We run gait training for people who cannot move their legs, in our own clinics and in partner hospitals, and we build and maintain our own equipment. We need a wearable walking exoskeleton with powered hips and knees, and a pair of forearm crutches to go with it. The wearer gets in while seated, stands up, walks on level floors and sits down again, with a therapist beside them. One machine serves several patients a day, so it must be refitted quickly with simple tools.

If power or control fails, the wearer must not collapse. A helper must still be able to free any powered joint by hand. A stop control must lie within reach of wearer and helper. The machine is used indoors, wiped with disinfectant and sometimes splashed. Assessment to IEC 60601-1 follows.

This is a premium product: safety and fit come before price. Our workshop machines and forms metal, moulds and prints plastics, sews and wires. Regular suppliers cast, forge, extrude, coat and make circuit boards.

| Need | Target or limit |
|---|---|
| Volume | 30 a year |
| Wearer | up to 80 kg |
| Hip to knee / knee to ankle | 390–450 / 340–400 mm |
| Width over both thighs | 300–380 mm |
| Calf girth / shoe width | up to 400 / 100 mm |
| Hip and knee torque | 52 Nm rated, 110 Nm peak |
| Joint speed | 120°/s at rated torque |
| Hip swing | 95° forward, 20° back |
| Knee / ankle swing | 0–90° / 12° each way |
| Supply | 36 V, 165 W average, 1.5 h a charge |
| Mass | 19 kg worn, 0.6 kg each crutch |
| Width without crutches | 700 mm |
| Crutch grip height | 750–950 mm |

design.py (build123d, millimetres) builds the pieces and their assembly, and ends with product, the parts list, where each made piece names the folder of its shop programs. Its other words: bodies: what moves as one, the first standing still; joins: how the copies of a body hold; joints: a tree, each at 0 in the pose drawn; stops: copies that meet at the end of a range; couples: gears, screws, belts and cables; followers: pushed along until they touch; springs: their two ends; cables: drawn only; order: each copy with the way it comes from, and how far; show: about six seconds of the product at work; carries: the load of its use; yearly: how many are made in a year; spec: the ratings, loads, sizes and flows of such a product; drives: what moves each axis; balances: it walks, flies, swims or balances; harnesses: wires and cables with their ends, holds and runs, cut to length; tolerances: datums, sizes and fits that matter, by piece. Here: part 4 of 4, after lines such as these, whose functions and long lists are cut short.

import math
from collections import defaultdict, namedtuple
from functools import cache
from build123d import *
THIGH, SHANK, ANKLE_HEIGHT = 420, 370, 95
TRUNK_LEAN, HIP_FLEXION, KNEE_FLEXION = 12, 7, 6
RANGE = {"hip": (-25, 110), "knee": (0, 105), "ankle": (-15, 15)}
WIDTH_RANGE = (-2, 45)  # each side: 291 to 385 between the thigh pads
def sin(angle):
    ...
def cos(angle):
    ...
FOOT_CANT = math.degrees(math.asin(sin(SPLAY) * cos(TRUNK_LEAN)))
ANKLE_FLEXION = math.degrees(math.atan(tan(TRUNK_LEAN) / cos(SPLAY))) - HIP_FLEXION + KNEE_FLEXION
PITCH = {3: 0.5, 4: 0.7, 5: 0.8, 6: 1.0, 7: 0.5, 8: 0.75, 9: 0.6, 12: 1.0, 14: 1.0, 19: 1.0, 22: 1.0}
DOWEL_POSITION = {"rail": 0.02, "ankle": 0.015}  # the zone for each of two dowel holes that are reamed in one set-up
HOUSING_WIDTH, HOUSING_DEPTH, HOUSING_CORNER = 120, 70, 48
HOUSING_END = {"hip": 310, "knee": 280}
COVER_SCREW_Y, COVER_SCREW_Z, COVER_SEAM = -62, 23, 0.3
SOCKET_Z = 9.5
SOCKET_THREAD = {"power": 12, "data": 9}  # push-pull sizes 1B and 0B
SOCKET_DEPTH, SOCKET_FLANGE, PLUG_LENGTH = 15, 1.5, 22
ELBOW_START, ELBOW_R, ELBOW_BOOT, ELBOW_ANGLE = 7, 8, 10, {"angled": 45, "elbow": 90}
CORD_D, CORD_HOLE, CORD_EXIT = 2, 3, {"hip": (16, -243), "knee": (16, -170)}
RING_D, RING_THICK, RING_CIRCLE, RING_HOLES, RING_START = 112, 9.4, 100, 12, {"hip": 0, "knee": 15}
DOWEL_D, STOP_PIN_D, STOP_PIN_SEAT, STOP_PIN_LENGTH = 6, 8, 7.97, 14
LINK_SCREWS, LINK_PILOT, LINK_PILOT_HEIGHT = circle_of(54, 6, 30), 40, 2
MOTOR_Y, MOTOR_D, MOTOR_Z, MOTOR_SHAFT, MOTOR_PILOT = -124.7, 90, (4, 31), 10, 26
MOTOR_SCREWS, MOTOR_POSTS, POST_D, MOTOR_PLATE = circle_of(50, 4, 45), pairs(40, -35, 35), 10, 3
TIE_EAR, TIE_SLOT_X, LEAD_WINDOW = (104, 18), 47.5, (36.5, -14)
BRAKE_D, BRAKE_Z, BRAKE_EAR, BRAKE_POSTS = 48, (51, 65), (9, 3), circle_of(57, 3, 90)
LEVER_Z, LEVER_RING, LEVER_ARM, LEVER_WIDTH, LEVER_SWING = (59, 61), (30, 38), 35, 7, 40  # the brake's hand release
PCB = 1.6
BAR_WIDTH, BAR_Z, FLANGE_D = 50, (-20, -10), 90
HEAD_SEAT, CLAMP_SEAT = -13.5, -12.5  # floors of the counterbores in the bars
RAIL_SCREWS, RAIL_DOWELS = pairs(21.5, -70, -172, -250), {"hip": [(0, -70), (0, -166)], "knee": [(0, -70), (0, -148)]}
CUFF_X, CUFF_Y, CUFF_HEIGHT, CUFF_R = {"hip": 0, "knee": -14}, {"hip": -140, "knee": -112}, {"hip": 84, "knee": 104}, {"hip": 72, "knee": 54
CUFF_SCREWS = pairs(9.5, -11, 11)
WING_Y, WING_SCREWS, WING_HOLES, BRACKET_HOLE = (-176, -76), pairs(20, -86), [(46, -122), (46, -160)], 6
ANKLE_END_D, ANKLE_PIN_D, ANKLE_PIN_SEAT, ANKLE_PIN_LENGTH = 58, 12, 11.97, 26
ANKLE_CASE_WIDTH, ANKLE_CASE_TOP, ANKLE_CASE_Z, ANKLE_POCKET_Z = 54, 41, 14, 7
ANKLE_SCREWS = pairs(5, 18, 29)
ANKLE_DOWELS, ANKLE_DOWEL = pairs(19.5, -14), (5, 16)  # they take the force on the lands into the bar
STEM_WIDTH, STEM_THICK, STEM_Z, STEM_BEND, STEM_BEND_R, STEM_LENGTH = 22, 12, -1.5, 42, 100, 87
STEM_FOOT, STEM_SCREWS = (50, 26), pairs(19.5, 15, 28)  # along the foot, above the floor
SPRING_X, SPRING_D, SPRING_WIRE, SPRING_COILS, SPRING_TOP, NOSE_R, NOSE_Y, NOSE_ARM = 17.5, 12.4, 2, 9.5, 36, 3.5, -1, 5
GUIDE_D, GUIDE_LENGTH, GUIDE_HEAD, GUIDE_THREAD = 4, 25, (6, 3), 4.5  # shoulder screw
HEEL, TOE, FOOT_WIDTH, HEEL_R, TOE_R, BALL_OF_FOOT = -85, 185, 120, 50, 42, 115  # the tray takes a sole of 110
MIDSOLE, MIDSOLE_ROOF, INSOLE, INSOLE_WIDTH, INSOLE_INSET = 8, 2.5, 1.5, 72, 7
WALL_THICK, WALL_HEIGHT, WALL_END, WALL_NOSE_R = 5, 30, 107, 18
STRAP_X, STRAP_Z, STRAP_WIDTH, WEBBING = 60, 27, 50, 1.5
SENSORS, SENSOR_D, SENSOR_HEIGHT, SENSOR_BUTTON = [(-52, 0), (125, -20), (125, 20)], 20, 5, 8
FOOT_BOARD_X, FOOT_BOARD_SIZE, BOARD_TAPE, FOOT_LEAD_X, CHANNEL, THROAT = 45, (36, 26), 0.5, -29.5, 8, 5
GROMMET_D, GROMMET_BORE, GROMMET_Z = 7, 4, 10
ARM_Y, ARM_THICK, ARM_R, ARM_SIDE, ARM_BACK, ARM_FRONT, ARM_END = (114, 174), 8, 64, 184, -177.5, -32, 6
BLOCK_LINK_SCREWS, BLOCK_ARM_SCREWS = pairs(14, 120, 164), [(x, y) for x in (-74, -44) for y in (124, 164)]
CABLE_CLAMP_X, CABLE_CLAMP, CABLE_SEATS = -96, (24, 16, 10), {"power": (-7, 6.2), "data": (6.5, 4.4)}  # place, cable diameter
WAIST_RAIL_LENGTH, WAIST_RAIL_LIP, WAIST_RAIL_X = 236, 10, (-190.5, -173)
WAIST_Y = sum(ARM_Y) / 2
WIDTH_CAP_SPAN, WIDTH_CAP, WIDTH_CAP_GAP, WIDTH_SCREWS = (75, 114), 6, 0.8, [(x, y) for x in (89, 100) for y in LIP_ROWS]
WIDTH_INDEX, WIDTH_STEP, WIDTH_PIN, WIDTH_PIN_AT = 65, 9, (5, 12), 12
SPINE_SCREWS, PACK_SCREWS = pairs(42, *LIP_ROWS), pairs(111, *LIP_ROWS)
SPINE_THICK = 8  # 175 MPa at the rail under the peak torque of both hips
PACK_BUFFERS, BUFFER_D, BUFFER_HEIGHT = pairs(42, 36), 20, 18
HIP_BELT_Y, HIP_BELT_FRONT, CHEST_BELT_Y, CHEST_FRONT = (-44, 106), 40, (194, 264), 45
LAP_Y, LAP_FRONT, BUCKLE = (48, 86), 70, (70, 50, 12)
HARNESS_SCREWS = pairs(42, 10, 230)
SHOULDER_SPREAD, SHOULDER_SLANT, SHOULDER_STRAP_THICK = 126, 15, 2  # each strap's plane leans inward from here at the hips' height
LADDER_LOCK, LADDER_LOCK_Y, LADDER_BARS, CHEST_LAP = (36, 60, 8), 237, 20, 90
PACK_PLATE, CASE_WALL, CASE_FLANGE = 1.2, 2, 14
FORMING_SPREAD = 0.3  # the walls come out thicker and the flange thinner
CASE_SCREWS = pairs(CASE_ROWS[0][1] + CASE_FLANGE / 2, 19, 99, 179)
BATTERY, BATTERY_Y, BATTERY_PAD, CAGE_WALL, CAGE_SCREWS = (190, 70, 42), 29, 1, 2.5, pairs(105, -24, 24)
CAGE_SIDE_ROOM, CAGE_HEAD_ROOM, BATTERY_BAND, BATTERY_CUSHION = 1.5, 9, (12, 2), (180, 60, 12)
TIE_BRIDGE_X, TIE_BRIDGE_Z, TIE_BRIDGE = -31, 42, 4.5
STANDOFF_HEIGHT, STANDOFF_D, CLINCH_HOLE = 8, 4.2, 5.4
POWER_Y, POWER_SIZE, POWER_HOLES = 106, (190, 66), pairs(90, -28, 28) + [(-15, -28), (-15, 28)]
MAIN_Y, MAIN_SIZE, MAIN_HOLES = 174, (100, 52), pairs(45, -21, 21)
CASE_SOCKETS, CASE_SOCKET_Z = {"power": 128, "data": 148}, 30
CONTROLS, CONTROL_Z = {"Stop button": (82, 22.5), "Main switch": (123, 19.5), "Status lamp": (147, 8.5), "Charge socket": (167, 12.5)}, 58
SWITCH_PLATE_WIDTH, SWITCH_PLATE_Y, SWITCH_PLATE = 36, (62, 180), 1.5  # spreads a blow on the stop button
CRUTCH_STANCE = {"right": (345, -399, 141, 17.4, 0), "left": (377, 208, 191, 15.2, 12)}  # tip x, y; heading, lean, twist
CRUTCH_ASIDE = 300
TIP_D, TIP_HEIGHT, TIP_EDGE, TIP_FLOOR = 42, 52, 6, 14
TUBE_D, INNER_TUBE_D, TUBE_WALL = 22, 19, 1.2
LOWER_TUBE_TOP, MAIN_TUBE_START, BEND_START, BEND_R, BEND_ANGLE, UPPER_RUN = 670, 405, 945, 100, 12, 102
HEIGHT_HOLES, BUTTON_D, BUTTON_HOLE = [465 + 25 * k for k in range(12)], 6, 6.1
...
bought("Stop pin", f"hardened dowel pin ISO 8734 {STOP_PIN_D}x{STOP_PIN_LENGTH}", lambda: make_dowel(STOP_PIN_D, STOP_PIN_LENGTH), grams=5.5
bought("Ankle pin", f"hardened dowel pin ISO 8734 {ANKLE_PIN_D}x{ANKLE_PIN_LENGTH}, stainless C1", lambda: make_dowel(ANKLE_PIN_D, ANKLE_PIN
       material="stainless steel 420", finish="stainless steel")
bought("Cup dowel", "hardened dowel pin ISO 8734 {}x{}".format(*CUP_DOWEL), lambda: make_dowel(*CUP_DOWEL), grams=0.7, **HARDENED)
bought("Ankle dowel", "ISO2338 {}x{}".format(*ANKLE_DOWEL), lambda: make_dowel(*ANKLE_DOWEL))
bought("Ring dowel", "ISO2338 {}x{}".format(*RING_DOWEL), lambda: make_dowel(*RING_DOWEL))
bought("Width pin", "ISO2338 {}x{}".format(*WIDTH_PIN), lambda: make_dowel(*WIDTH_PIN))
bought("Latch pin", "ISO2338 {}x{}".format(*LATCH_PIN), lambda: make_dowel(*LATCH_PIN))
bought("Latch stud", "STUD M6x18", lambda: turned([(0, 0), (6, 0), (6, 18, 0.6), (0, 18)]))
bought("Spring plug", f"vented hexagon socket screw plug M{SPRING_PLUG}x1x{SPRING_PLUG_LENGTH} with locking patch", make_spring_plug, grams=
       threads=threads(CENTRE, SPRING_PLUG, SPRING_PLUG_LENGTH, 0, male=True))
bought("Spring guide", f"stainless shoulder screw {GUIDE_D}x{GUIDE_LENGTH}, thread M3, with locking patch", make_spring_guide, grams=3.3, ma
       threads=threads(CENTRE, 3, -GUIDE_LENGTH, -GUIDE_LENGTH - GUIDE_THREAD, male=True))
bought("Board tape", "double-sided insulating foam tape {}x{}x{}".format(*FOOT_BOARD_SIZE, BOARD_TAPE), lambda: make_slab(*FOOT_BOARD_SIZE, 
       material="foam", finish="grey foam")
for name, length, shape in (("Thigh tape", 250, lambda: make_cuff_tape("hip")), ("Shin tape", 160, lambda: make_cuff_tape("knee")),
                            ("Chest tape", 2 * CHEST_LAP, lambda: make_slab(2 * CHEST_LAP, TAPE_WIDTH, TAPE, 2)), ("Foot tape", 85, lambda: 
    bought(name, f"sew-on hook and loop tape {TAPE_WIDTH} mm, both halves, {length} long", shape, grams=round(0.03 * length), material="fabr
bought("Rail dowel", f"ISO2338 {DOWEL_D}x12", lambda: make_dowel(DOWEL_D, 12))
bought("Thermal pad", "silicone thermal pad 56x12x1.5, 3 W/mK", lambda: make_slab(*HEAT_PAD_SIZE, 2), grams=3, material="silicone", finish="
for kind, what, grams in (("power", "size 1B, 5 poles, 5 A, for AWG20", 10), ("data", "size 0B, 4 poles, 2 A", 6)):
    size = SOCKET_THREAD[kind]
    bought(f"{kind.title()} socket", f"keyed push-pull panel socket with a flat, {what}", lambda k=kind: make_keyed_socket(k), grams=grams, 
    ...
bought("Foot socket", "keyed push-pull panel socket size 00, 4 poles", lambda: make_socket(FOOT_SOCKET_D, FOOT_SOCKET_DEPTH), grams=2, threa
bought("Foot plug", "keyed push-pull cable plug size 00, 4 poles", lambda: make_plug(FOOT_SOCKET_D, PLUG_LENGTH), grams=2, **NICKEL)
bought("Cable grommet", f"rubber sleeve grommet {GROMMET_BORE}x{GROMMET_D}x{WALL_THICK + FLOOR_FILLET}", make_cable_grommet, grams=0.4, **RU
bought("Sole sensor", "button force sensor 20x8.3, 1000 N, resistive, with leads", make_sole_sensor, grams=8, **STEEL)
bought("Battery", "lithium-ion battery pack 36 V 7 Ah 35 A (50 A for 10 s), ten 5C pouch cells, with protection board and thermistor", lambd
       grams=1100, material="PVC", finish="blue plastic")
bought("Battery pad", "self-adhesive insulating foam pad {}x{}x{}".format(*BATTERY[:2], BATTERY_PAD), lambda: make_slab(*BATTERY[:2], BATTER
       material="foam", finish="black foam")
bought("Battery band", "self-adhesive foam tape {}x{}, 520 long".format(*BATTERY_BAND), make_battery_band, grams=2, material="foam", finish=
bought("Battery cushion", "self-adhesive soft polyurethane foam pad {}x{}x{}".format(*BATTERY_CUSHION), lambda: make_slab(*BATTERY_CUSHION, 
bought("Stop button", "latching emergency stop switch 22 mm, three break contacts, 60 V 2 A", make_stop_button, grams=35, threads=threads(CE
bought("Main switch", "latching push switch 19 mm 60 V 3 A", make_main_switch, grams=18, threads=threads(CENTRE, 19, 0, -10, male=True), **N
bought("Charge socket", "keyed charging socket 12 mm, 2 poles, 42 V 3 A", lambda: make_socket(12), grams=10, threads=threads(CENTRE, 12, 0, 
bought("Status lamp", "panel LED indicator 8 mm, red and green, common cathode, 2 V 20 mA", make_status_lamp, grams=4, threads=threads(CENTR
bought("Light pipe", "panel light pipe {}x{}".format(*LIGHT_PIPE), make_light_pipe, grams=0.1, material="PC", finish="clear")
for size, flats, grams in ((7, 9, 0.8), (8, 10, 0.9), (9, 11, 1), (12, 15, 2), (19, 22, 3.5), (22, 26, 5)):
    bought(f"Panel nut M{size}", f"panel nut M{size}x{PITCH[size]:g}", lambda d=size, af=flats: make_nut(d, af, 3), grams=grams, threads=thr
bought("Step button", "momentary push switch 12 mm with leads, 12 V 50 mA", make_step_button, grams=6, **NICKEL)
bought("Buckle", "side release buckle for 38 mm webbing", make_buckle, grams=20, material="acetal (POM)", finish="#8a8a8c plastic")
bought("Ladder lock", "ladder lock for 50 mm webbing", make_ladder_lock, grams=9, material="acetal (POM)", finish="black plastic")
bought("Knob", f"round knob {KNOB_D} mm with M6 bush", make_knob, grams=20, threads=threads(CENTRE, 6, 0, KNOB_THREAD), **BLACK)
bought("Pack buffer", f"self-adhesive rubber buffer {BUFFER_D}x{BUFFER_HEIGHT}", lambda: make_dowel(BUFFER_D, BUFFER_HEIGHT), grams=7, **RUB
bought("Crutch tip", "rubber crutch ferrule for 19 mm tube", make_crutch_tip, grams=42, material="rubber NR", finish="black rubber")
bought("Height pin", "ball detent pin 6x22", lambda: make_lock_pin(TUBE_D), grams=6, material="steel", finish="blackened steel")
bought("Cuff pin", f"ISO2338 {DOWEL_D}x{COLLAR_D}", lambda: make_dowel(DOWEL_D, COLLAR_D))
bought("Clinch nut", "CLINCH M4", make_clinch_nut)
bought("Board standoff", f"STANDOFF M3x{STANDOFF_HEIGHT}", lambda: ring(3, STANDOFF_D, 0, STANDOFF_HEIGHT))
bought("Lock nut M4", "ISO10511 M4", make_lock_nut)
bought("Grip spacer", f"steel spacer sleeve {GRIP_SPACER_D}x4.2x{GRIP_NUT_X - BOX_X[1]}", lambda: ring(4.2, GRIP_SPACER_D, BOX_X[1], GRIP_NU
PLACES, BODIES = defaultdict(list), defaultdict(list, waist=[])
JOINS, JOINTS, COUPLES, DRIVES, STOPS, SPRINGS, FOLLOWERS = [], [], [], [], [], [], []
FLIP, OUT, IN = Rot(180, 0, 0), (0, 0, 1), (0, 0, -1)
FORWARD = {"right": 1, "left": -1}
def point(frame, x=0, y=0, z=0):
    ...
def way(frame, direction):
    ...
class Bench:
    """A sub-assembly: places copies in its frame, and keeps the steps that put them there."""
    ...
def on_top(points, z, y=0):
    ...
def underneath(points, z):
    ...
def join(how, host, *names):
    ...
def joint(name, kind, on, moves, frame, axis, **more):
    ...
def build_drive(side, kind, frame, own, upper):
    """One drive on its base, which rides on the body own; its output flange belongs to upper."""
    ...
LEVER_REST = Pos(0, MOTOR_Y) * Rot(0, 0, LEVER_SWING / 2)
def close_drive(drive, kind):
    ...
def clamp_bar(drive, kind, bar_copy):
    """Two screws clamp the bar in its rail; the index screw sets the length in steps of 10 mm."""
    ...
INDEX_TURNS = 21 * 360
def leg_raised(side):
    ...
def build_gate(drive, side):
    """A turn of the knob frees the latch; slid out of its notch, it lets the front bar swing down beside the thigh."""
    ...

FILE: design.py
def fit_cuff(drive, side, kind):
    f, limb = FORWARD[side], "Thigh" if kind == "hip" else "Shin"
    middle = Pos(f * CUFF_X[kind], CUFF_Y[kind], 0) * Rot(0, 0, 90 - 90 * f)
    if kind == "hip":
        drive.take(build_gate(drive, side), IN)
        drive.screw("Button", 5, 12, underneath(WING_SCREWS, CUFF_FACE[kind]))
    else:
        drive.put("Shin bracket", middle, IN)
        drive.put("Shin shell", middle, (-f, 0, 0))
    cloth = drive.put(f"{limb} cuff", middle, in_place="opened")
    join("sew", cloth, drive.put(f"{limb} tape", middle, in_place="opened"))
    seats = [middle * at for at in underneath(CUFF_SCREWS, CUFF_FACE[kind])]
    drive.put_all("Cuff washer", seats, IN, 30)
    drive.screw("Countersunk", 5, 16 if kind == "hip" else 20, [at * Pos(0, 0, CUFF_WASHER_PROFILE[-1][1]) for at in seats], 30)
    join("glue", cloth, drive.put(f"{limb} pad", middle, (0, 1, 0), 300))


def build_foot(side, ankle, level):
    """The shank bar with its sprung ankle and sensing foot."""
    f, body, bar_body = FORWARD[side], f"{side} foot", f"{side} shank bar"
    foot = Bench(f"{side} shoe", level * Rot(-FOOT_CANT, 0, 0) * Pos(0, -ANKLE_HEIGHT, WALL_FACE - FOOT_WIDTH / 2) * Rot(0, 90 - 90 * f, 0) * Rot(-90, 0, 0), body)
    foot.tray = foot.put(f"{side.title()} foot tray")
    stem = Bench(f"{side} stem", level * Rot(0, 0, -90), body)
    foot.stem = stem.put("Ankle stem")
    join("press", foot.stem, stem.put("Ankle pin", Pos(0, 0, STEM_Z - ANKLE_PIN_LENGTH / 2)))
    foot.take(stem, (0, -f, 0))
    # On the ankle's stop these screws pass 100 Nm, at 1.2 kN each; their cones leave no play
    foot.screw("Countersunk", 5, 16, [Pos(x, -f * (FOOT_WIDTH / 2 - WALL_THICK), z) * Rot(-90 * f, 0, 0) for x, z in STEM_SCREWS], 18)

    sole = foot.put("Sole", side=IN)
    grommet = foot.put("Cable grommet", Pos(FOOT_LEAD_X, -f * FOOT_WIDTH / 2, GROMMET_Z) * Rot(90 * f, 0, 0), (0, -f, 0))
    foot.sensors = foot.put_all("Sole sensor", on_top(SENSORS, PLATE_TOP))
    tape = foot.put("Board tape", Pos(FOOT_BOARD_X, 0, PLATE_TOP))
    foot.board = foot.put("Foot board", Pos(FOOT_BOARD_X, 0, PLATE_TOP + BOARD_TAPE))
    midsole = foot.put("Midsole", Pos(0, 0, PLATE_TOP))
    join("glue", foot.tray, sole, grommet, midsole, tape, *foot.sensors)
    join("glue", tape, foot.board)
    foot.insole = foot.put("Insole", Pos(0, 0, PLATE_TOP + MIDSOLE))
    join("glue", midsole, foot.insole)

    across = Pos(STRAP_X, 0, 0) * Rot(0, 0, 90)
    strap = foot.put("Foot strap", across, in_place="threaded")
    join("tie", foot.tray, strap)
    join("sew", strap, foot.put("Foot tape", across, (1, 0, 0)))

    lower = Bench(f"{side} ankle", ankle, bar_body)
    lower.bar = lower.put("Shank bar")
    join("press", lower.bar, lower.put("Ankle bush", Pos(0, 0, BAR_Z[1])), *lower.put_all("Ankle dowel", on_top(ANKLE_DOWELS, BAR_Z[1] - ANKLE_DOWEL[1] / 2)))
    lower.take(foot, OUT, 30)
    case = Bench(f"{side} ankle case", ankle, bar_body)
    lower.case = case.put("Ankle case")
    join("press", lower.case, case.put("Ankle bush", Pos(0, 0, ANKLE_POCKET_Z) * FLIP, IN))
    lower.take(case)
    lower.screw("Countersunk", 4, 20, underneath(ANKLE_SCREWS, BAR_Z[0]))
    seats = {}
    for which, x in (("front", f * SPRING_X), ("rear", -f * SPRING_X)):  # each cartridge is screwed in until its seat just meets the level foot's stem
        top, fitted, seat_body = Pos(x, SPRING_TOP, STEM_Z) * Rot(90, 0, 0), SPRING_FITTED[which], f"{side} {which} seat"
        cartridge = Bench(f"{side} {which} cartridge", ankle * top * FLIP, seat_body)
        seats[which] = cartridge.put("Spring seat", Pos(0, 0, -fitted))
        spring = cartridge.put(f"{which.title()} spring", FLIP)
        plug = cartridge.put("Spring plug", body=bar_body)
        guide = cartridge.put("Spring guide", Pos(0, 0, SEAT_SPIGOT + GUIDE_LENGTH - fitted))
        lower.take(cartridge, (0, 1, 0), 45)
        travel = sorted(round(spring_length(limit) - fitted, 2) for limit in RANGE["ankle"])
        joint(seat_body, "slide", bar_body, seat_body, ankle * top * Pos(0, 0, fitted), OUT, range=travel)
        STOPS.append({"joint": seat_body, "at": travel[1], "between": [guide, plug]})
        FOLLOWERS.append({"joint": seat_body, "between": [seats[which], foot.stem], "toward": 1})
        SPRINGS.append({"copy": spring, "from": [bar_body, point(ankle * top)], "to": [seat_body, point(ankle * top, z=fitted)]})
    swing = [round(limit - ANKLE_FLEXION) for limit in RANGE["ankle"]]
    joint(f"{side} ankle", "hinge", bar_body, body, ankle * Pos(0, 0, STEM_Z), (0, 0, f), range=swing, after=leg_raised(side), holds_by=[seats["front"], foot.stem])
    STOPS.extend({"joint": f"{side} ankle", "at": at, "between": [foot.stem, lower.case]} for at in swing)
    lower.foot = foot
    return lower


def leg_frames(side, waist):
    """The side of the waist, then thigh, shank and ankle, and the ankle turned level."""
    f = FORWARD[side]
    flank = waist * Rot(0, 0, 90 - 90 * f) * Rot(90, 0, 0)
    hip = flank * LINK_FRAME
    thigh = hip * Rot(0, 0, f * HIP_FLEXION)
    knee = thigh * Pos(0, -THIGH, 0)
    shank = knee * Rot(0, 0, -f * KNEE_FLEXION)
    ankle = shank * Pos(0, -SHANK, 0)
    return flank, thigh, shank, ankle, ankle * Rot(0, 0, f * ANKLE_FLEXION)


HIP_HEIGHT = ANKLE_HEIGHT - leg_frames("right", Rot(0, TRUNK_LEAN, 0))[-1].position.Z
WAIST = Pos(0, 0, HIP_HEIGHT) * Rot(0, TRUNK_LEAN, 0)
TRUNK = WAIST * Rot(90, 0, 0)
BACK = TRUNK * Pos(WAIST_RAIL_X[0], 0, 0) * Rot(0, -90, 0)


def build_leg(side):
    f, arm_body = FORWARD[side], f"{side} waist arm"
    flank, thigh, shank, ankle, level = leg_frames(side, WAIST)
    hip = build_drive(side, "hip", thigh, f"{side} thigh", arm_body)
    knee = build_drive(side, "knee", shank, f"{side} shank", f"{side} thigh bar")
    close_drive(hip, "hip")
    close_drive(knee, "knee")

    lower = build_foot(side, ankle, level)
    knee.take(lower, IN)
    clamp_bar(knee, "knee", lower.bar)
    link = Bench(f"{side} thigh link", shank * knee.link, f"{side} thigh bar")
    thigh_bar, stop_pin = link.put("Thigh bar"), Pos(0, RING_CIRCLE / 2, BAR_Z[0])
    join("press", thigh_bar, link.put("Stop pin", stop_pin))
    knee.take(link, IN)
    knee.screw("Cap", 6, 16, [knee.link * at for at in underneath(LINK_SCREWS, HEAD_SEAT)], body=f"{side} thigh bar")
    fit_cuff(knee, side, "knee")
    hip.take(knee, IN, 110)
    clamp_bar(hip, "hip", thigh_bar)
    fit_cuff(hip, side, "hip")

    arm = Bench(f"{side} waist side", flank, arm_body)
    hip.flank = flank
    join("press", arm.put("Hip link", LINK_FRAME), arm.put("Stop pin", LINK_FRAME * stop_pin, way(LINK_FRAME, OUT)))
    arm.put(f"{side.title()} hip block", side=way(LINK_FRAME, OUT))
    arm.screw("Cap", 5, 12, [LINK_FRAME * at for at in underneath(BLOCK_LINK_SCREWS, HEAD_SEAT)])
    hip.arm = arm.put("Waist arm", Pos(0, WAIST_Y, 0) * Rot(0, 0, 90 - 90 * f), IN)
    hip.pin = arm.put("Width pin", Pos(f * (ARM_BACK + ARM_THICK / 2), WAIST_Y, WIDTH_PIN_AT) * Rot(0, -f * 90, 0), (-f, 0, 0))
    join("press", hip.arm, hip.pin)
    arm.screw("Countersunk", 5, 14, underneath([(f * x, y) for x, y in BLOCK_ARM_SCREWS], ARM_FACE - ARM_THICK))
    hip.take(arm, IN)
    hip.screw("Cap", 6, 16, [hip.link * at for at in underneath(LINK_SCREWS, HEAD_SEAT)], body=arm_body)
    return hip, knee, lower


def clamp_arm(robot, side, hip):
    """Four screws draw the cap onto the waist arm; the index screw sets the width in steps of 9 mm."""
    f, face, width, index_body = FORWARD[side], RAIL_FLOOR - ARM_THICK, f"{side} waist width", f"{side} waist index"
    index = underneath([(f * WIDTH_INDEX, WAIST_Y)], face)
    robot.screw("Button", 4, 14, index, body=index_body)
    cap = robot.put("Width cap", Pos(f * WIDTH_CAP_X, WAIST_Y, face - WIDTH_CAP), IN)
    robot.screw("Button", 5, 16, underneath([(f * x, y) for x, y in WIDTH_SCREWS], face - WIDTH_CAP))
    joint(index_body, "screw", "waist", index_body, BACK * index[0], OUT, pitch=PITCH[4], range=[0, INDEX_TURNS], comes_out=True)
    joint(width, "slide", "waist", f"{side} waist arm", hip.flank * Pos(f * ARM_BACK, WAIST_Y, WIDTH_CAP_X), OUT, range=list(WIDTH_RANGE),
          after={index_body: INDEX_TURNS, f"{side} crutch": CRUTCH_ASIDE}, holds_by=[hip.arm, cap])
    STOPS.extend({"joint": width, "at": at, "between": [hip.pin, robot.rail]} for at in WIDTH_RANGE)


def build_harness():
    harness = Bench("harness", TRUNK, "waist")
    plate = Pos(WAIST_RAIL_X[1], 0, 0) * Rot(0, 90, 0)
    front, above = (1, 0, 0), (0, 1, 0)
    join("glue", harness.put("Back plate", plate), *harness.put_all("Pack buffer", [plate * at for at in underneath(PACK_BUFFERS, 0)], (-1, 0, 0)))
    back_pad = harness.put("Back pad", plate * Pos(0, 0, SPINE_THICK), front)
    hip_belt, chest_belt = harness.put("Hip belt", side=front), harness.put("Chest belt", side=front)
    seats = [plate * at for at in on_top(HARNESS_SCREWS, SPINE_THICK)]
    harness.put_all("Belt washer", seats, front, 30)
    harness.screw("Countersunk", 5, 14, [at * Pos(0, 0, BELT_WASHER_PROFILE[-1][1]) for at in seats], 30)
    hip_pad = harness.put("Hip pad", side=front, travel=230)
    join("glue", hip_belt, hip_pad)
    join("glue", chest_belt, harness.put("Chest pad", side=above, travel=120))
    join("sew", chest_belt, harness.put("Chest tape", Pos(CHEST_FRONT, sum(CHEST_BELT_Y) / 2, 0) * Rot(0, 90, 0), above))
    lap = Pos(0, sum(LAP_Y) / 2, 0)
    straps = [harness.put("Lap strap", lap * turn_over, in_place="threaded") for turn_over in (Pos(), FLIP)]
    join("sew", hip_belt, *straps)
    # The buckle's two halves are drawn as one; each strap is threaded round a bar of it and holds by friction
    join("tie", harness.put("Buckle", lap * Pos(LAP_FRONT - BUCKLE_BAR / 2, 0, 0) * Rot(0, 90, 0), along=straps[0]), *straps)
    for f, lap_strap in zip(FORWARD.values(), straps):
        slant = Pos(0, 0, f * SHOULDER_SPREAD) * Rot(-f * SHOULDER_SLANT, 0, 0)
        tab, strap = (harness.put(piece, slant * Rot(-90, 0, 0), in_place="threaded") for piece in ("Shoulder tab", "Shoulder strap"))
        lock = harness.put("Ladder lock", slant * Pos(LOCK_X, LADDER_LOCK_Y, 0) * Rot(0, 90, 0) * Rot(0, 0, 90), along=tab)
        join("sew", back_pad, strap)
        join("sew", lap_strap, tab)
        join("sew", lock, tab)
        join("tie", lock, strap)
    return harness


def build_back_unit(robot):
    pack = Bench("pack plate", BACK, "waist")
    plate = pack.put("Pack plate")
    join("press", plate, *pack.put_all("Clinch nut", underneath(PACK_NUTS, 0), IN), *pack.put_all("Board standoff", on_top(BOARD_STANDOFFS, 0), IN))
    robot.take(pack)
    robot.screw("Button", 5, 12, on_top(PACK_SCREWS, PACK_PLATE))
    join("glue", plate, robot.put("Battery pad", Pos(0, BATTERY_Y, PACK_PLATE)))
    on_pad = Pos(0, BATTERY_Y, PACK_PLATE + BATTERY_PAD)
    battery = robot.put("Battery", on_pad)
    join("glue", battery, robot.put("Battery band", on_pad, in_place="wound"), robot.put("Battery cushion", on_pad * Pos(0, 0, BATTERY[2])))
    robot.put("Battery cage", Pos(0, BATTERY_Y, PACK_PLATE))
    robot.screw("Button", 4, 8, on_top(CAGE_SCREWS, PACK_PLATE + 4, BATTERY_Y))
    robot.put("Power board", Pos(0, POWER_Y, STANDOFF_HEIGHT))
    robot.put("Main board", Pos(0, MAIN_Y, STANDOFF_HEIGHT))
    robot.last = robot.screw("Button", 3, 6, on_top(BOARD_STANDOFFS, STANDOFF_HEIGHT + PCB))[0]


def close_back_unit(robot):
    lid = Bench("back case", BACK * Pos(0, 0, PACK_PLATE), "waist")
    lid.put("Back case")
    under, inward, robot.controls = CONTROL_PANEL * Pos(0, 0, -CASE_WALL - SWITCH_PLATE), way(CONTROL_PANEL, IN), {}
    lid.put("Switch plate", under, inward, 30)
    for piece, (along, hole) in CONTROLS.items():
        seat = lid.gasket(int(hole), CONTROL_PANEL * Pos(along, 0, FORMING_SPREAD))
        robot.controls[piece] = lid.frame * seat
        lid.put(piece, seat, way(seat, OUT), 40)
        lid.put(f"Panel nut M{int(hole)}", under * Pos(along, 0) * FLIP, inward, 40)
    robot.sockets = {}
    for side, kind in ((side, kind) for side in FORWARD for kind in CASE_SOCKETS):
        seat = Location(case_socket(FORWARD[side], kind)) * Rot(0, 0, 90 + 90 * FORWARD[side])  # held with its key forward while the nut is tightened
        robot.sockets[side, kind] = lid.socket(kind, lid.gasket(SOCKET_THREAD[kind], seat * Pos(0, 0, FORMING_SPREAD)))
        lid.put(f"Panel nut M{SOCKET_THREAD[kind]}", seat * Pos(0, 0, -CASE_WALL - 0.02) * FLIP, way(seat, IN), 20)
    robot.take(lid, OUT, 110)
    robot.screw("Button", 4, 8, [robot.gasket(4, at) for at in on_top(CASE_SCREWS, PACK_PLATE + CASE_WALL - FORMING_SPREAD)])

def build_crutch(side):
    x, y, heading, lean, twist = CRUTCH_STANCE[side]
    lift = (TIP_D / 2 - TIP_EDGE) * sin(lean) + TIP_EDGE * (1 - cos(lean))
    crutch = Bench(f"{side} crutch", Pos(x, y, lift) * Rot(0, 0, heading) * Rot(0, lean, 0) * Rot(0, 0, twist), f"{side} crutch")
    rear, up, behind = (-1, 0, 0), way(UPPER_FRAME, OUT), Rot(0, -90, 0)
    crutch.tube = crutch.put("Main tube")
    crutch.grip = crutch.put("Grip", side=IN, travel=550)
    for screw, head in zip(GRIP_SCREWS, (BOX_X[1], BOX_X[1] - BOX_WALL)):
        crutch.put("Grip spacer", screw, way(screw, IN))
        if screw is GRIP_SCREWS[-1]:
            crutch.put("Crutch box", BOX_FRAME, rear)
        crutch.put("Lock nut M4", screw * Pos(0, 0, GRIP_NUT_X) * Rot(0, 0, 90), way(screw, OUT), 10)
        crutch.screw("Button", 4, 35, [screw * Pos(0, 0, head) * FLIP])
    crutch.button = crutch.put("Step button", Pos(GRIP_LENGTH, 0, GRIP_Z) * Rot(0, 90, 0), (1, 0, 0))
    join("glue", crutch.grip, crutch.button)
    crutch.board = crutch.put("Crutch board", BOX_FRAME * Pos(0, 0, BOX_BOARD_Z), rear)
    crutch.last = crutch.screw("Tapping", 2.2, 6.5, [BOX_FRAME * at for at in on_top(CRUTCH_BOARD_HOLES, BOX_BOARD_Z + PCB)])[0]
    lid = crutch.put("Crutch lid", BOX_FRAME * Pos(0, 0, BOX_HEIGHT), rear)
    join("glue", lid, *crutch.put_all("Light pipe", [BOX_FRAME * at for at in on_top(CRUTCH_LAMPS, BOX_HEIGHT + BOX_WALL)], rear))
    crutch.screw("Tapping", 2.2, 6.5, [BOX_FRAME * at for at in on_top(LID_SCREWS, BOX_HEIGHT + BOX_WALL)])
    join("glue", crutch.tube, crutch.put("Collar", Pos(0, 0, MAIN_TUBE_START), IN), crutch.put("Collar", UPPER_FRAME * Pos(0, 0, UPPER_RUN) * FLIP, up))
    lower = crutch.put("Lower tube", side=IN, travel=260)
    join("press", lower, crutch.put("Crutch tip", side=IN))
    forearm = crutch.put("Forearm tube", UPPER_FRAME, up, 100)
    join("glue", crutch.put("Arm cuff", UPPER_FRAME, up), crutch.put("Cuff pin", UPPER_FRAME * Pos(COLLAR_D / 2, 0, CUFF_PIN_Z) * behind, way(UPPER_FRAME, rear)))
    for inner, at in ((lower, Pos(-TUBE_D / 2, 0, HEIGHT_HOLES[0])), (forearm, UPPER_FRAME * Pos(-TUBE_D / 2, 0, FOREARM_HOLES[0]))):
        pin = crutch.put("Height pin", at * behind, way(at, rear))
        JOINS.extend([pin, tube, "snap"] for tube in (crutch.tube, inner))
    return crutch


LEGS = {side: build_leg(side) for side in FORWARD}
ROBOT = Bench("robot", BACK, "waist")
ROBOT.rail = ROBOT.put("Waist rail")
for side, f in FORWARD.items():
    ROBOT.take(LEGS[side][0], IN, 60)
    clamp_arm(ROBOT, side, LEGS[side][0])
ROBOT.take(build_harness(), IN, 280)
ROBOT.screw("Button", 5, 20, underneath(SPINE_SCREWS, RAIL_FRONT - SPINE_THICK), 24)
build_back_unit(ROBOT)
close_back_unit(ROBOT)
CRUTCHES = {side: build_crutch(side) for side in FORWARD}


def depth(body):
    """How many joints lie between the waist and this body."""
    return next((1 + depth(j["on"]) for j in JOINTS if j["moves"] == body), 0)


# ======== Wiring but for the loops outside
# Rails
#   36 V, 30 A fuse, AWG12: battery to power board. The main switch (2 A fuse) starts the converter; the charger comes in by 3 A and a diode.
#   36 V drive supply, for each leg a 15 A fuse, a relay and a 60 V transistor switch in series; then for each drive a 6.3 A fuse and its own pair, 0.5 mm2 and AWG20.
#     A bridge steps the voltage down: the rated torque at full speed takes 5 A, and the peak torque, up to 50 degrees a second, 7 A for seconds.
#     The knee's pair only passes through the hip housing. All four take 20 A and 28 A. A chopper burns what the pack will not take back, from 45 V.
#     Each servo board makes its 12, 5 and 3.3 V from this supply.
#   36 V brake supply, 1 A fuse: from the main switch through the stop button and a transistor switch, on a core of its own to each drive.
#     It meets the drive supply nowhere behind these, so a motor that is driven backward cannot feed it.
#   12 V, 2 A fuse: converter to main board, and on with each leg's CAN pair to hip, knee and foot; resettable fuses, 0.5 A for each leg and 0.25 A behind each drive.
#     In a drive it feeds only the bus side of an isolated transceiver, so no motor current can return by the data cable.
#   3 V: a coin cell in each crutch; the crutches reach the main board by radio.
# Loads and inputs
#   Motor, 5 A and 11 A peak in its windings: bridge of its servo board, J5. Its Hall sensors and encoder: J6. Joint encoder: J7. There is no fan.
#   Brake, 0.11 A from the brake supply: servo board J8. Its springs apply it when that supply, the board or the CAN bus fails; its cord lifts it by hand.
#   Sole sensors: foot board J2 to J4. Step button: crutch board J1. The crutch's stop key, or a lost radio link, halts the legs on their brakes.
#   Status lamp, for the helper: main board J4. The wearer reads charge, mode and fault on either crutch.
#   Stop button: power board J6. One contact turns the transistors of both supplies off, and tells the main board; the second drops the relays,
#   which open without load; the third breaks the brake supply itself. So each supply is cut twice, without firmware, and the brakes hold hips and knees.
# The boards' firmware (gait, limits, braking) is no part of this design

HARNESSES = []
COLOURS = ["red", "black", "yellow", "green", "blue", "white", "brown"]
BUS, ISOLATED_BUS = ["+12V", "GND", "CANH", "CANL"], ["+12V", "BUSGND", "CANH", "CANL"]
MOTOR_AMPS, BRAKE_AMPS, LOGIC_AMPS = 5, 0.11, 0.3
TIE_X, TIE_Z = TIE_SLOT_X + 3, MOTOR_Z[1] + MOTOR_PLATE
PLUG_RATING = {"power": {}, "data": {"amps": 2}, "foot": {"amps": 2}}
# In the order of the power plug's pins; the last pair is spare beyond the hip
POWER_CORES = [("GND", "black", MOTOR_AMPS), ("VM", "red", MOTOR_AMPS), ("VB", "yellow", 2 * BRAKE_AMPS), ("GNDK", "blue", MOTOR_AMPS), ("VMK", "brown", MOTOR_AMPS)]
LOOP_LENGTHS = {"power": (215, 430, 425), "data": (215, 450, 440)}
CABLE_KINDS = {"power": ("5x0.5 robot cable", CABLE_SEATS["power"][1]), "data": ("4x0.14 screened robot cable", CABLE_SEATS["data"][1]), "foot": ("4x0.08 white robot cable", 3.3)}


def on_board(copy, ref):
    return {"board": copy, "ref": ref, "keyed": "by label"}


def terminal(copy, by, frame, at, out, row, pitch):
    return {"on": copy, "by": by, "at": point(frame, *at), "out": way(frame, out), "row": way(frame, row), "pitch": pitch}


def solder_cups(socket):
    depth = FOOT_SOCKET_DEPTH if socket.kind == "foot" else SOCKET_DEPTH
    return terminal(socket.copy, "solder", socket.frame, (0, 0, -depth), IN, (0, 1, 0), 2 if socket.kind == "power" else 1.2)


def plug_into(socket, form=None):
    """Puts the cable's plug on a socket: a straight one, or a bent one, which points the way of the socket's key."""
    seat = socket.frame
    at, tail = BACK.inverse() * seat, seat * (elbow_end(ELBOW_ANGLE[form]) * Pos(0, 0, ELBOW_BOOT) if form else Pos(0, 0, PLUG_LENGTH))
    under_cuff = {"path": [[7 * v for v in way(seat, OUT)], [50 * v for v in way(tail, OUT)]]} if form == "elbow" else {}
    plug = ROBOT.put(" ".join(filter(None, (socket.kind.title(), form, "plug"))), at, way(at, OUT), 12, socket.body, **under_cuff)
    join("snap", socket.copy, plug)
    return {"on": socket.copy, "drawn": plug, "by": "push-pull", "at": point(tail), "out": way(tail, OUT), "keyed": "by size and key", **PLUG_RATING[socket.kind]}


def power_wires(*links):
    """links: net and the two pins of each wire, in the order of the cores."""
    return [[*link, f"AWG20 silicone {colour}", amps] for link, (_, colour, amps) in zip(links, POWER_CORES)]


def fine_wires(nets, size="AWG28 PTFE", amps=LOGIC_AMPS, ends="ab", colours=COLOURS, loaded=2):
    return [[net, f"{ends[0]}.{k + 1}", f"{ends[1]}.{k + 1}", f"{size} {colours[k]}", amps if k < loaded else 0.02] for k, net in enumerate(nets)]


def leg_cable(kind, amps=LOGIC_AMPS):
    wires = POWER_CORES if kind == "power" else [(net, size.split()[-1], load) for net, _, _, size, load in fine_wires(BUS, amps=amps)]
    cores = [[net, str(k + 1), str(k + 1), colour, load] for k, (net, colour, load) in enumerate(wires)]
    return [{"kind": CABLE_KINDS[kind][0], "d": CABLE_KINDS[kind][1], "from": "a", "to": "b", "cores": cores}]


def lead(name, after, a, b, via, cover=None, **more):
    """A harness of one run, from a to b."""
    run = ["a", *via, "b"]
    HARNESSES.append({"name": name.capitalize(), "after": after, "ends": {"a": a, "b": b}, "runs": [{"via": run, "cover": cover} if cover else run], **more})


def wire_drive(side, kind, drive):
    """Power runs down one side of the motor and signals down the other; the boards are not handed."""
    name, frame, servo, sockets, right = f"{side} {kind}", drive.frame, drive.board, drive.sockets, side == "right"

    def tie(x, bundle):
        return {"tie": {"tie": drive.plate, "at": point(frame, x, MOTOR_Y, TIE_Z + bundle / 2), "along": way(frame, (0, -1, 0))}}

    ends, inlet = {"a": solder_cups(sockets["power in"]), "b": on_board(servo, "J1")}, {"right hip": 115, "right knee": 100}.get(name, 150)
    runs, links = [["a", inlet, point(frame, -40 if right else -10, -66, 43), "tie", 90, "b"]], [("GND", "a.1", "b.1"), ("VM", "a.2", "b.2"), ("VB", "a.3", "b.3")]
    onward = []
    if kind == "hip":
        ends["c"] = solder_cups(sockets["power out"])
        runs.append(["tie", 165 if right else 200, "c"])
        links += [("GNDK", "a.4", "c.1"), ("VMK", "a.5", "c.2")]
        onward = [["VB", "b.4", "c.3", "AWG22 silicone yellow", BRAKE_AMPS]]
    HARNESSES.append({"name": f"{name} power".capitalize(), "after": drive.last, "ends": ends, "runs": runs, "holds": tie(-TIE_X, 6), "wires": power_wires(*links) + onward})
    HARNESSES.append({"name": f"{name} signals".capitalize(), "after": drive.last, "holds": tie(TIE_X, 3.2),
                      "ends": {"a": solder_cups(sockets["data in"]), "b": on_board(servo, "J3"), "c": on_board(drive.encoder, "J1"), "d": on_board(servo, "J7")},
                      "runs": [{"via": ["a", 135 if right else 80, "tie", 95, "b"], "cover": "twisted"}, ["c", 115, point(frame, 30, -62, 58), "tie"], ["tie", 110, "d"]],
                      "wires": fine_wires(ISOLATED_BUS) + fine_wires(["+3V3", "GND", "CS", "SCK", "MISO", "MOSI"], amps=0.02, ends="cd")})
    x, y = LEAD_WINDOW
    lead(f"{name} motor", drive.last, terminal(drive.stator, "lead", frame, (-x, MOTOR_Y + y, MOTOR_Z[1]), OUT, (0, 1, 0), 2.5), on_board(servo, "J5"), [75],
         wires=[[phase, f"a.{k + 1}", f"b.{k + 1}", f"AWG18 silicone {COLOURS[k + 2]}", MOTOR_AMPS] for k, phase in enumerate("UVW")])
    lead(f"{name} motor sensors", drive.last, terminal(drive.stator, "lead", frame, (x, MOTOR_Y + y, MOTOR_Z[1]), OUT, (0, 1, 0), 1), on_board(servo, "J6"), [85], "sleeve",
         wires=fine_wires(["+5V", "GND", "HALLU", "HALLV", "HALLW", "ENCA", "ENCB"], amps=0.05))
    lead(f"{name} brake", drive.last, terminal(drive.brake, "lead", frame, (0, MOTOR_Y - BRAKE_D / 2, BRAKE_Z[1] - 6), (0, -1, 0), (1, 0, 0), 1.5), on_board(servo, "J8"), [70], "twisted",
         wires=fine_wires(["VB", "BRAKE"], "AWG26 PTFE", BRAKE_AMPS))
    lead(f"{name} data out", drive.last, solder_cups(sockets.get("data out") or sockets["foot"]), on_board(servo, "J4"), [{"right hip": 110, "left hip": 55}.get(name, 90)], "twisted",
         wires=fine_wires(["+12VOUT", *ISOLATED_BUS[1:]]))


def wire_leg(side):
    f, (hip, knee, lower) = FORWARD[side], LEGS[side]
    foot = lower.foot
    wire_drive(side, "hip", hip)
    wire_drive(side, "knee", knee)
    for k, ((x, y), sensor) in enumerate(zip(SENSORS, foot.sensors)):
        toward = Vector(FOOT_BOARD_X - x, -y).normalized()
        start = terminal(sensor, "lead", foot.frame, Vector(x, y, PLATE_TOP + 2) + toward * SENSOR_D / 2, toward, (-toward.Y, toward.X, 0), 1)
        lead(f"{side} sole sensor {k + 1}", foot.board, start, on_board(foot.board, f"J{k + 2}"), [55 if k else 74],
             wires=fine_wires([("HEEL", "BALL1", "BALL2")[k], "GND"], amps=0.01))

    clamp_seat = hip.flank * Pos(f * CABLE_CLAMP_X, WAIST_Y, ARM_FACE) * Rot(0, 0, 90 - 90 * f)
    ends = {kind: [plug_into(ROBOT.sockets[side, kind], "angled"), plug_into(hip.sockets[f"{kind} in"], "angled"),
                   plug_into(hip.sockets[f"{kind} out"], "elbow"), plug_into(knee.sockets[f"{kind} in"], "elbow")] for kind in CABLE_SEATS}
    at = BACK.inverse() * clamp_seat
    clamp = ROBOT.put("Cable clamp", at, way(at, OUT), 40, f"{side} waist arm")
    ROBOT.screw("Button", 4, 16, [at * Pos(0, 0, CABLE_CLAMP[2])], body=f"{side} waist arm")
    for kind, (x, d) in CABLE_SEATS.items():
        case, hip_in, hip_out, knee_in = ends[kind]
        to_clamp, round_hip, round_knee = LOOP_LENGTHS[kind]
        lead(f"{side} hip {kind} cable", hip_in["drawn"], case, hip_in, [to_clamp, point(hip.flank, -f * 140, 195, 198), "clamp", round_hip, point(hip.flank, -f * 190, 10, 200)],
             holds={"clamp": {"by": clamp, "at": point(clamp_seat, x, 0, d / 2), "along": way(hip.flank, (0, -1, 0))}}, cables=leg_cable(kind))
        lead(f"{side} knee {kind} cable", knee_in["drawn"], hip_out, knee_in, [round_knee, point(knee.frame, -f * 175, 25, -55)], cables=leg_cable(kind, LOGIC_AMPS / 2))
    plug = plug_into(knee.sockets["foot"])
    beside_stem = -f * (FOOT_WIDTH / 2 + STEM_THICK / 2)
    lead(f"{side} foot cable", foot.board, {**plug, "after": plug["drawn"]}, {**on_board(foot.board, "J1"), "fitted_in_place": True},
         [185, point(lower.frame, -f * 58, 10, 20), "tie", 95, point(foot.frame, FOOT_LEAD_X - 2, beside_stem - f * 16, 22),
          point(foot.frame, FOOT_LEAD_X, -f * FOOT_WIDTH / 2, GROMMET_Z), "glue", 82], cables=leg_cable("foot", 0.05),
         holds={"tie": {"tie": foot.stem, "at": point(foot.frame, -STEM_WIDTH / 2 - 2, beside_stem, 50), "along": way(foot.frame, IN), "after": plug["drawn"]},
                "glue": {"by": "glue", "on": foot.tray, "at": point(foot.frame, FOOT_LEAD_X, -f * INSOLE_WIDTH / 2, PLATE_TOP + 2), "along": way(foot.frame, (0, f, 0))}})


def wire_back_unit():
    power, main = "Power board-1", "Main board-1"
    lead("battery", ROBOT.last, terminal("Battery-1", "lead", BACK, (-BATTERY[0] / 2, BATTERY_Y, 22), (-1, 0, 0), OUT, 4), on_board(power, "J1"), [115, point(BACK, -118, 56, 38)],
         wires=fine_wires(["GND", "PACK"], "AWG12 silicone", 4 * MOTOR_AMPS, colours=["black", "red"]))
    lead("board link", ROBOT.last, on_board(power, "J7"), on_board(main, "J1"), [50], wires=fine_wires(["+12V", "GND", "DRIVES", "PRECHARGE", "STOP", "VSENSE"], "AWG26 silicone", 0.7))
    for piece, depth, plug, length, nets, size, amps in (("Charge socket", SOCKET_DEPTH, (power, "J4"), 115, ["CHARGE", "GND"], 22, 2),
                                                         ("Main switch", SWITCH_DEPTH, (power, "J5"), 115, ["LOGIC", "VSW"], 22, 1),
                                                         ("Stop button", STOP_DEPTH, (power, "J6"), 150, ["+12V", "SAFE", "STOP", "GND", "VBFUSED", "VBSAFE"], 24, 0.5),
                                                         ("Status lamp", LAMP_DEPTH, (main, "J4"), 145, ["RED", "GND", "GREEN"], 26, 0.01)):
        lead(piece, ROBOT.last, terminal(f"{piece}-1", "solder", ROBOT.controls[piece], (0, 0, -depth), IN, (1, 0, 0), 2.5), on_board(*plug), [length],
             wires=fine_wires(nets, f"AWG{size} silicone", amps, loaded=len(nets)))
    bridge_end = BATTERY_Y + BATTERY[1] / 2 + CAGE_SIDE_ROOM + CAGE_WALL + TIE_BRIDGE
    on_cage = {"tie": "Battery cage-1", "at": point(BACK, TIE_BRIDGE_X, bridge_end + 3, PACK_PLATE + TIE_BRIDGE_Z), "along": way(BACK, (1, 0, 0))}
    for bus, side in enumerate(FORWARD, 1):
        leg, (via, held) = side[0].upper(), ([115], {}) if side == "right" else ([145, "tie", 110], {"holds": {"tie": on_cage}})
        lead(f"{side} power outlet", ROBOT.last, solder_cups(ROBOT.sockets[side, "power"]), on_board(power, f"J{bus + 1}"), via, "sleeve", **held,
             wires=power_wires(("GND", "a.1", "b.4"), ("HIP" + leg, "a.2", "b.1"), ("VB", "a.3", "b.3"), ("GND", "a.4", "b.5"), ("KNEE" + leg, "a.5", "b.2")))
        lead(f"{side} data outlet", ROBOT.last, solder_cups(ROBOT.sockets[side, "data"]), on_board(main, f"J{bus + 1}"), [135 if side == "right" else 160], "twisted",
             wires=fine_wires(["+12V" + leg, "GND", f"CANH{bus}", f"CANL{bus}"]))


wire_back_unit()
for side in FORWARD:
    wire_leg(side)
for side, crutch in CRUTCHES.items():
    button = terminal(crutch.button, "lead", crutch.frame, (GRIP_LENGTH - STEP_BUTTON_DEPTH, 0, GRIP_Z), (-1, 0, 0), (0, 1, 0), 3)
    lead(f"{side} step button", crutch.last, button, on_board(crutch.board, "J1"),
         [170, *(point(crutch.frame * BOX_FRAME, *p) for p in ((0, 5, -25), (0, 5, 1), (8, -3, 4.5), (15.5, -16, 7), (13, -22, 11)))], wires=fine_wires(["STEP", "GND"], amps=0.01))
    away = (cos(30), -FORWARD[side] * sin(30), 0)
    ROBOT.take(crutch, way(BACK.inverse(), away), CRUTCH_ASIDE)
    joint(f"{side} crutch", "slide", "waist", crutch.body, Pos(point(crutch.frame, z=GRIP_Z)), away, range=[0, CRUTCH_ASIDE], loose=True)


def lanyard(side):
    """A coiled cord that keeps the crutch within the wearer's reach; its coil lies across the hip cover."""
    f, hip, crutch = FORWARD[side], LEGS[side][0], CRUTCHES[side]
    coil = [[hip.body, point(hip.frame, f * x, y, z)] for x, y, z in ((46, -114, 76), (0, -140, 78), (-38, -162, 77), (-61, -184, 56), (-67, -196, 32))]
    ends = [crutch.body, point(crutch.frame * BOX_FRAME, -f * BOX_WIDTH / 2, -5 if f > 0 else -55, 8)], [hip.body, point(hip.frame, -f * HOUSING_WIDTH / 2, -205, SOCKET_Z)]
    return [{"d": 3, "finish": "black rubber", "through": [ends[0], *coil, ends[1]]}, {"d": 14, "finish": "black rubber", "through": coil}]


def release_cord(side, kind, drive):
    """From the brake's lever through the cover's face, and down to the lower cover screw, where it is tied."""
    (x, y), end, lying = CORD_EXIT[kind], HOUSING_END[kind], HOUSING_DEPTH + CORD_D / 2 + 0.5
    through_hole = [[drive.body, point(drive.frame, x, y, z), way(drive.frame, OUT)] for z in (HOUSING_DEPTH - 4, HOUSING_DEPTH)]
    outside = [(x - 2, y - 7, lying + 2), (2, 28 - end, lying), (-6, 9 - end, 57), (-11, -1 - end, 40), (-4, -2 - end, COVER_SCREW_Z)]
    eye = [f"{side} {kind} brake release", point(drive.frame * LEVER_REST, LEVER_ARM, -LEVER_WIDTH / 2, sum(LEVER_Z) / 2)]
    return {"d": CORD_D, "finish": "#d9c3b0 fabric",
            "through": [eye, [drive.body, point(drive.frame, x + 2, y + 10, 62)], *through_hole, *([drive.body, point(drive.frame, *p)] for p in outside)]}


STRAP_TAIL = [["left thigh", point(LEGS["left"][0].frame, *p)] for p in ((-40, -70, -15), (-80, -205, -12), (-95, -325, -10), (-87, -380, -10))]
CABLES = [*lanyard("right"), *lanyard("left"), {"d": 12, "finish": "black fabric", "through": STRAP_TAIL},
          *(release_cord(side, kind, drive) for side in FORWARD for kind, drive in zip(("hip", "knee"), LEGS[side]))]


def copies(piece):
    shape = SHAPES[piece]()
    return [place * shape for place in PLACES[piece]]


if __name__ == "__main__":
    assembly = Compound(children=[
        *copies("Right hip base"),  # Right hip base
        *copies("Left hip base"),  # Left hip base
        *copies("Right knee base"),  # Right knee base
        *copies("Left knee base"),  # Left knee base
        *copies("Hip bearing ring"),  # Hip bearing ring
        *copies("Knee bearing ring"),  # Knee bearing ring
        *copies("Output flange"),  # Output flange
        *copies("Clamp disc"),  # Clamp disc
        *copies("Input cap"),  # Input cap
        *copies("Input pulley"),  # Input pulley
        *copies("Motor pulley"),  # Motor pulley
        *copies("Thigh rail"),  # Thigh rail
        *copies("Shank rail"),  # Shank rail
        *copies("Thigh bar"),  # Thigh bar
        *copies("Shank bar"),  # Shank bar
        *copies("Hip link"),  # Hip link
        *copies("Ankle case"),  # Ankle case
        *copies("Right hip block"),  # Right hip block
        *copies("Left hip block"),  # Left hip block
        *copies("Back plate"),  # Back plate
        *copies("Waist rail"),  # Waist rail
        *copies("Waist arm"),  # Waist arm
        *copies("Width cap"),  # Width cap
        *copies("Right thigh bracket"),  # Right thigh bracket
        *copies("Left thigh bracket"),  # Left thigh bracket
        *copies("Front bar"),  # Front bar
        *copies("Shin bracket"),  # Shin bracket
        *copies("Right foot tray"),  # Right foot tray
        *copies("Left foot tray"),  # Left foot tray
        *copies("Ankle stem"),  # Ankle stem
        *copies("Latch"),  # Latch
        *copies("Shin shell"),  # Shin shell
        *copies("Bumper cap"),  # Bumper cap
        *copies("Cuff washer"),  # Cuff washer
        *copies("Belt washer"),  # Belt washer
        *copies("Switch plate"),  # Switch plate
        *copies("Lower tube"),  # Lower tube
        *copies("Main tube"),  # Main tube
        *copies("Forearm tube"),  # Forearm tube
        *copies("Motor plate"),  # Motor plate
        *copies("Pack plate"),  # Pack plate
        *copies("Input shaft"),  # Input shaft
        *copies("Spacer"),  # Spacer
        *copies("Spring seat"),  # Spring seat
        *copies("Nut plate"),  # Nut plate
        *copies("Encoder rod"),  # Encoder rod
        *copies("Ankle bush"),  # Ankle bush
        *copies("Front spring"),  # Front spring
        *copies("Rear spring"),  # Rear spring
        *copies("Hip cover"),  # Hip cover
        *copies("Knee cover"),  # Knee cover
        *copies("Back case"),  # Back case
        *copies("Badge"),  # Badge
        *copies("Bumper"),  # Bumper
        *copies("Collar"),  # Collar
        *copies("Grip"),  # Grip
        *copies("Battery cage"),  # Battery cage
        *copies("Cable clamp"),  # Cable clamp
        *copies("Midsole"),  # Midsole
        *copies("Crutch box"),  # Crutch box
        *copies("Crutch lid"),  # Crutch lid
        *copies("Arm cuff"),  # Arm cuff
        *copies("Sole"),  # Sole
        *copies("Insole"),  # Insole
        *copies("Thigh cuff"),  # Thigh cuff
        *copies("Shin cuff"),  # Shin cuff
        *copies("Foot strap"),  # Foot strap
        *copies("Back pad"),  # Back pad
        *copies("Hip belt"),  # Hip belt
        *copies("Chest belt"),  # Chest belt
        *copies("Lap strap"),  # Lap strap
        *copies("Shoulder strap"),  # Shoulder strap
        *copies("Shoulder tab"),  # Shoulder tab
        *copies("Thigh pad"),  # Thigh pad
        *copies("Shin pad"),  # Shin pad
        *copies("Hip pad"),  # Hip pad
        *copies("Chest pad"),  # Chest pad
        *copies("Servo board"),  # Servo board
        *copies("Encoder board"),  # Encoder board
        *copies("Foot board"),  # Foot board
        *copies("Power board"),  # Power board
        *copies("Main board"),  # Main board
        *copies("Crutch board"),  # Crutch board
        *copies("Motor stator"),  # Motor stator
        *copies("Motor rotor"),  # Motor rotor
        *copies("Brake stator"),  # Brake stator
        *copies("Brake rotor"),  # Brake rotor
        *copies("Brake lever"),  # Brake lever
        *copies("Brake post"),  # Brake post
        *copies("Circular spline"),  # Circular spline
        *copies("Flexspline"),  # Flexspline
        *copies("Wave generator"),  # Wave generator
        *copies("Roller outer ring"),  # Roller outer ring
        *copies("Roller inner ring"),  # Roller inner ring
        *copies("Bearing outer ring"),  # Bearing outer ring
        *copies("Bearing inner ring"),  # Bearing inner ring
        *copies("Wave washer"),  # Wave washer
        *copies("Circlip"),  # Circlip
        *copies("Cap O ring"),  # Cap O ring
        *copies("Lip seal"),  # Lip seal
        *copies("Toothed belt"),  # Toothed belt
        *copies("Encoder magnet"),  # Encoder magnet
        *copies("Encoder post"),  # Encoder post
        *copies("Stop pin"),  # Stop pin
        *copies("Ankle pin"),  # Ankle pin
        *copies("Cup dowel"),  # Cup dowel
        *copies("Ankle dowel"),  # Ankle dowel
        *copies("Ring dowel"),  # Ring dowel
        *copies("Width pin"),  # Width pin
        *copies("Latch pin"),  # Latch pin
        *copies("Latch stud"),  # Latch stud
        *copies("Spring plug"),  # Spring plug
        *copies("Spring guide"),  # Spring guide
        *copies("Board tape"),  # Board tape
        *copies("Thigh tape"),  # Thigh tape
        *copies("Shin tape"),  # Shin tape
        *copies("Chest tape"),  # Chest tape
        *copies("Foot tape"),  # Foot tape
        *copies("Rail dowel"),  # Rail dowel
        *copies("Thermal pad"),  # Thermal pad
        *copies("Power socket"),  # Power socket
        *copies("Ring nut M12"),  # Ring nut M12
        *copies("Power angled plug"),  # Power angled plug
        *copies("Power elbow plug"),  # Power elbow plug
        *copies("Data socket"),  # Data socket
        *copies("Ring nut M9"),  # Ring nut M9
        *copies("Data angled plug"),  # Data angled plug
        *copies("Data elbow plug"),  # Data elbow plug
        *copies("Foot socket"),  # Foot socket
        *copies("Foot plug"),  # Foot plug
        *copies("Cable grommet"),  # Cable grommet
        *copies("Sole sensor"),  # Sole sensor
        *copies("Battery"),  # Battery
        *copies("Battery pad"),  # Battery pad
        *copies("Battery band"),  # Battery band
        *copies("Battery cushion"),  # Battery cushion
        *copies("Stop button"),  # Stop button
        *copies("Main switch"),  # Main switch
        *copies("Charge socket"),  # Charge socket
        *copies("Status lamp"),  # Status lamp
        *copies("Light pipe"),  # Light pipe
        *copies("Panel nut M7"),  # Panel nut M7
        *copies("Panel nut M8"),  # Panel nut M8
        *copies("Panel nut M9"),  # Panel nut M9
        *copies("Panel nut M12"),  # Panel nut M12
        *copies("Panel nut M19"),  # Panel nut M19
        *copies("Panel nut M22"),  # Panel nut M22
        *copies("Step button"),  # Step button
        *copies("Buckle"),  # Buckle
        *copies("Ladder lock"),  # Ladder lock
        *copies("Knob"),  # Knob
        *copies("Pack buffer"),  # Pack buffer
        *copies("Crutch tip"),  # Crutch tip
        *copies("Height pin"),  # Height pin
        *copies("Cuff pin"),  # Cuff pin
        *copies("Clinch nut"),  # Clinch nut
        *copies("Board standoff"),  # Board standoff
        *copies("Lock nut M4"),  # Lock nut M4
        *copies("Grip spacer"),  # Grip spacer
        *copies("Countersunk screw M3x10"),  # Countersunk screw M3x10
        *copies("Button screw M4x12"),  # Button screw M4x12
        *copies("Cap screw M4x14"),  # Cap screw M4x14
        *copies("Countersunk screw M3x8"),  # Countersunk screw M3x8
        *copies("Set screw M3x5"),  # Set screw M3x5

        *copies("Cap screw M3x20"),  # Cap screw M3x20
        *copies("Cap screw M4x10"),  # Cap screw M4x10
        *copies("Button screw M4x8"),  # Button screw M4x8
        *copies("Button screw M3x8"),  # Button screw M3x8
        *copies("Button screw M3x6"),  # Button screw M3x6
        *copies("Gasket 3"),  # Gasket 3
        *copies("Button screw M3x10"),  # Button screw M3x10
        *copies("Gasket 7"),  # Gasket 7
        *copies("Countersunk screw M5x16"),  # Countersunk screw M5x16
        *copies("Countersunk screw M4x20"),  # Countersunk screw M4x20
        *copies("Cap screw M5x12"),  # Cap screw M5x12
        *copies("Button screw M4x14"),  # Button screw M4x14
        *copies("Cap screw M6x16"),  # Cap screw M6x16
        *copies("Countersunk screw M5x20"),  # Countersunk screw M5x20
        *copies("Button screw M6x16"),  # Button screw M6x16
        *copies("Button screw M5x12"),  # Button screw M5x12
        *copies("Countersunk screw M5x14"),  # Countersunk screw M5x14
        *copies("Button screw M5x16"),  # Button screw M5x16
        *copies("Button screw M5x20"),  # Button screw M5x20
        *copies("Gasket 22"),  # Gasket 22
        *copies("Gasket 19"),  # Gasket 19
        *copies("Gasket 8"),  # Gasket 8
        *copies("Gasket 12"),  # Gasket 12
        *copies("Gasket 9"),  # Gasket 9
        *copies("Gasket 4"),  # Gasket 4
        *copies("Button screw M4x35"),  # Button screw M4x35
        *copies("Tapping screw 2.2x6.5"),  # Tapping screw 2.2x6.5
        *copies("Button screw M4x16"),  # Button screw M4x16
    ])


def stance(side, angles):
    drawn = {"hip": HIP_FLEXION, "knee": KNEE_FLEXION, "ankle": round(ANKLE_FLEXION)}
    return {f"{side} {name}": angle - drawn[name] for name, angle in zip(drawn, angles)}


def dowel_holes(points, diameter, z, zone, *pieces):
    """The same close positions in each of the pieces, which meet at z."""
    return dict.fromkeys(pieces, {"features": [{"at": [x, y, z], "d": diameter, "size": "H7", "position": zone} for x, y in points]})


WEARER = 800  # N
STANDING, LIFTED, REACHING, TRAILING = (HIP_FLEXION, KNEE_FLEXION, round(ANKLE_FLEXION)), (52, 62, 15), (32, 8, 4), (-6, 8, 15)
GAIT = [(LIFTED, STANDING), (REACHING, TRAILING), (STANDING, LIFTED), (TRAILING, REACHING), (LIFTED, STANDING), (REACHING, TRAILING), (STANDING, LIFTED), (STANDING, STANDING)]

product = {
    "name": "AIDER lower limb walking exoskeleton",
    "yearly": 30,
    "pieces": PIECES,
    "bodies": BODIES,
    "joins": JOINS,
    "joints": sorted(JOINTS, key=lambda j: depth(j["moves"])),
    "stops": STOPS,
    "couples": COUPLES,
    "drives": DRIVES,
    "springs": SPRINGS,
    "followers": FOLLOWERS,
    "harnesses": HARNESSES,
    "cables": CABLES,
    "order": ROBOT.steps,
    "tolerances": {**dowel_holes(RAIL_DOWELS["hip"], DOWEL_D, 0, DOWEL_POSITION["rail"], "Right hip base", "Left hip base", "Thigh rail"),
                   **dowel_holes(RAIL_DOWELS["knee"], DOWEL_D, 0, DOWEL_POSITION["rail"], "Right knee base", "Left knee base", "Shank rail"),
                   **dowel_holes(ANKLE_DOWELS, ANKLE_DOWEL[0], BAR_Z[1], DOWEL_POSITION["ankle"], "Shank bar", "Ankle case"),
                   "together": [["Output flange", "Clamp disc"]]},
    "balances": True,  # it is the wearer who balances it, on the crutches
    # The wearer stands on the soles or, when his legs give, hangs in the belts and thigh cuffs
    "carries": [{"on": ["Insole-1", "Insole-2"], "newtons": WEARER}, {"on": ["Back plate-1", "Right thigh bracket-1", "Left thigh bracket-1"], "newtons": WEARER}],
    "show": [{"move": {"right crutch": CRUTCH_ASIDE, "left crutch": CRUTCH_ASIDE}, "seconds": 0.7},
             *({"move": stance("right", right) | stance("left", left), "seconds": 0.7} for right, left in GAIT)],
    "spec": {"grams": 20200,
             "volts": 36, "watts": 165, "run_hours": 1.5,
             "loads": [{"joint": drive["joint"], "newton_metres": drive["rated"]} for drive in DRIVES]},
}
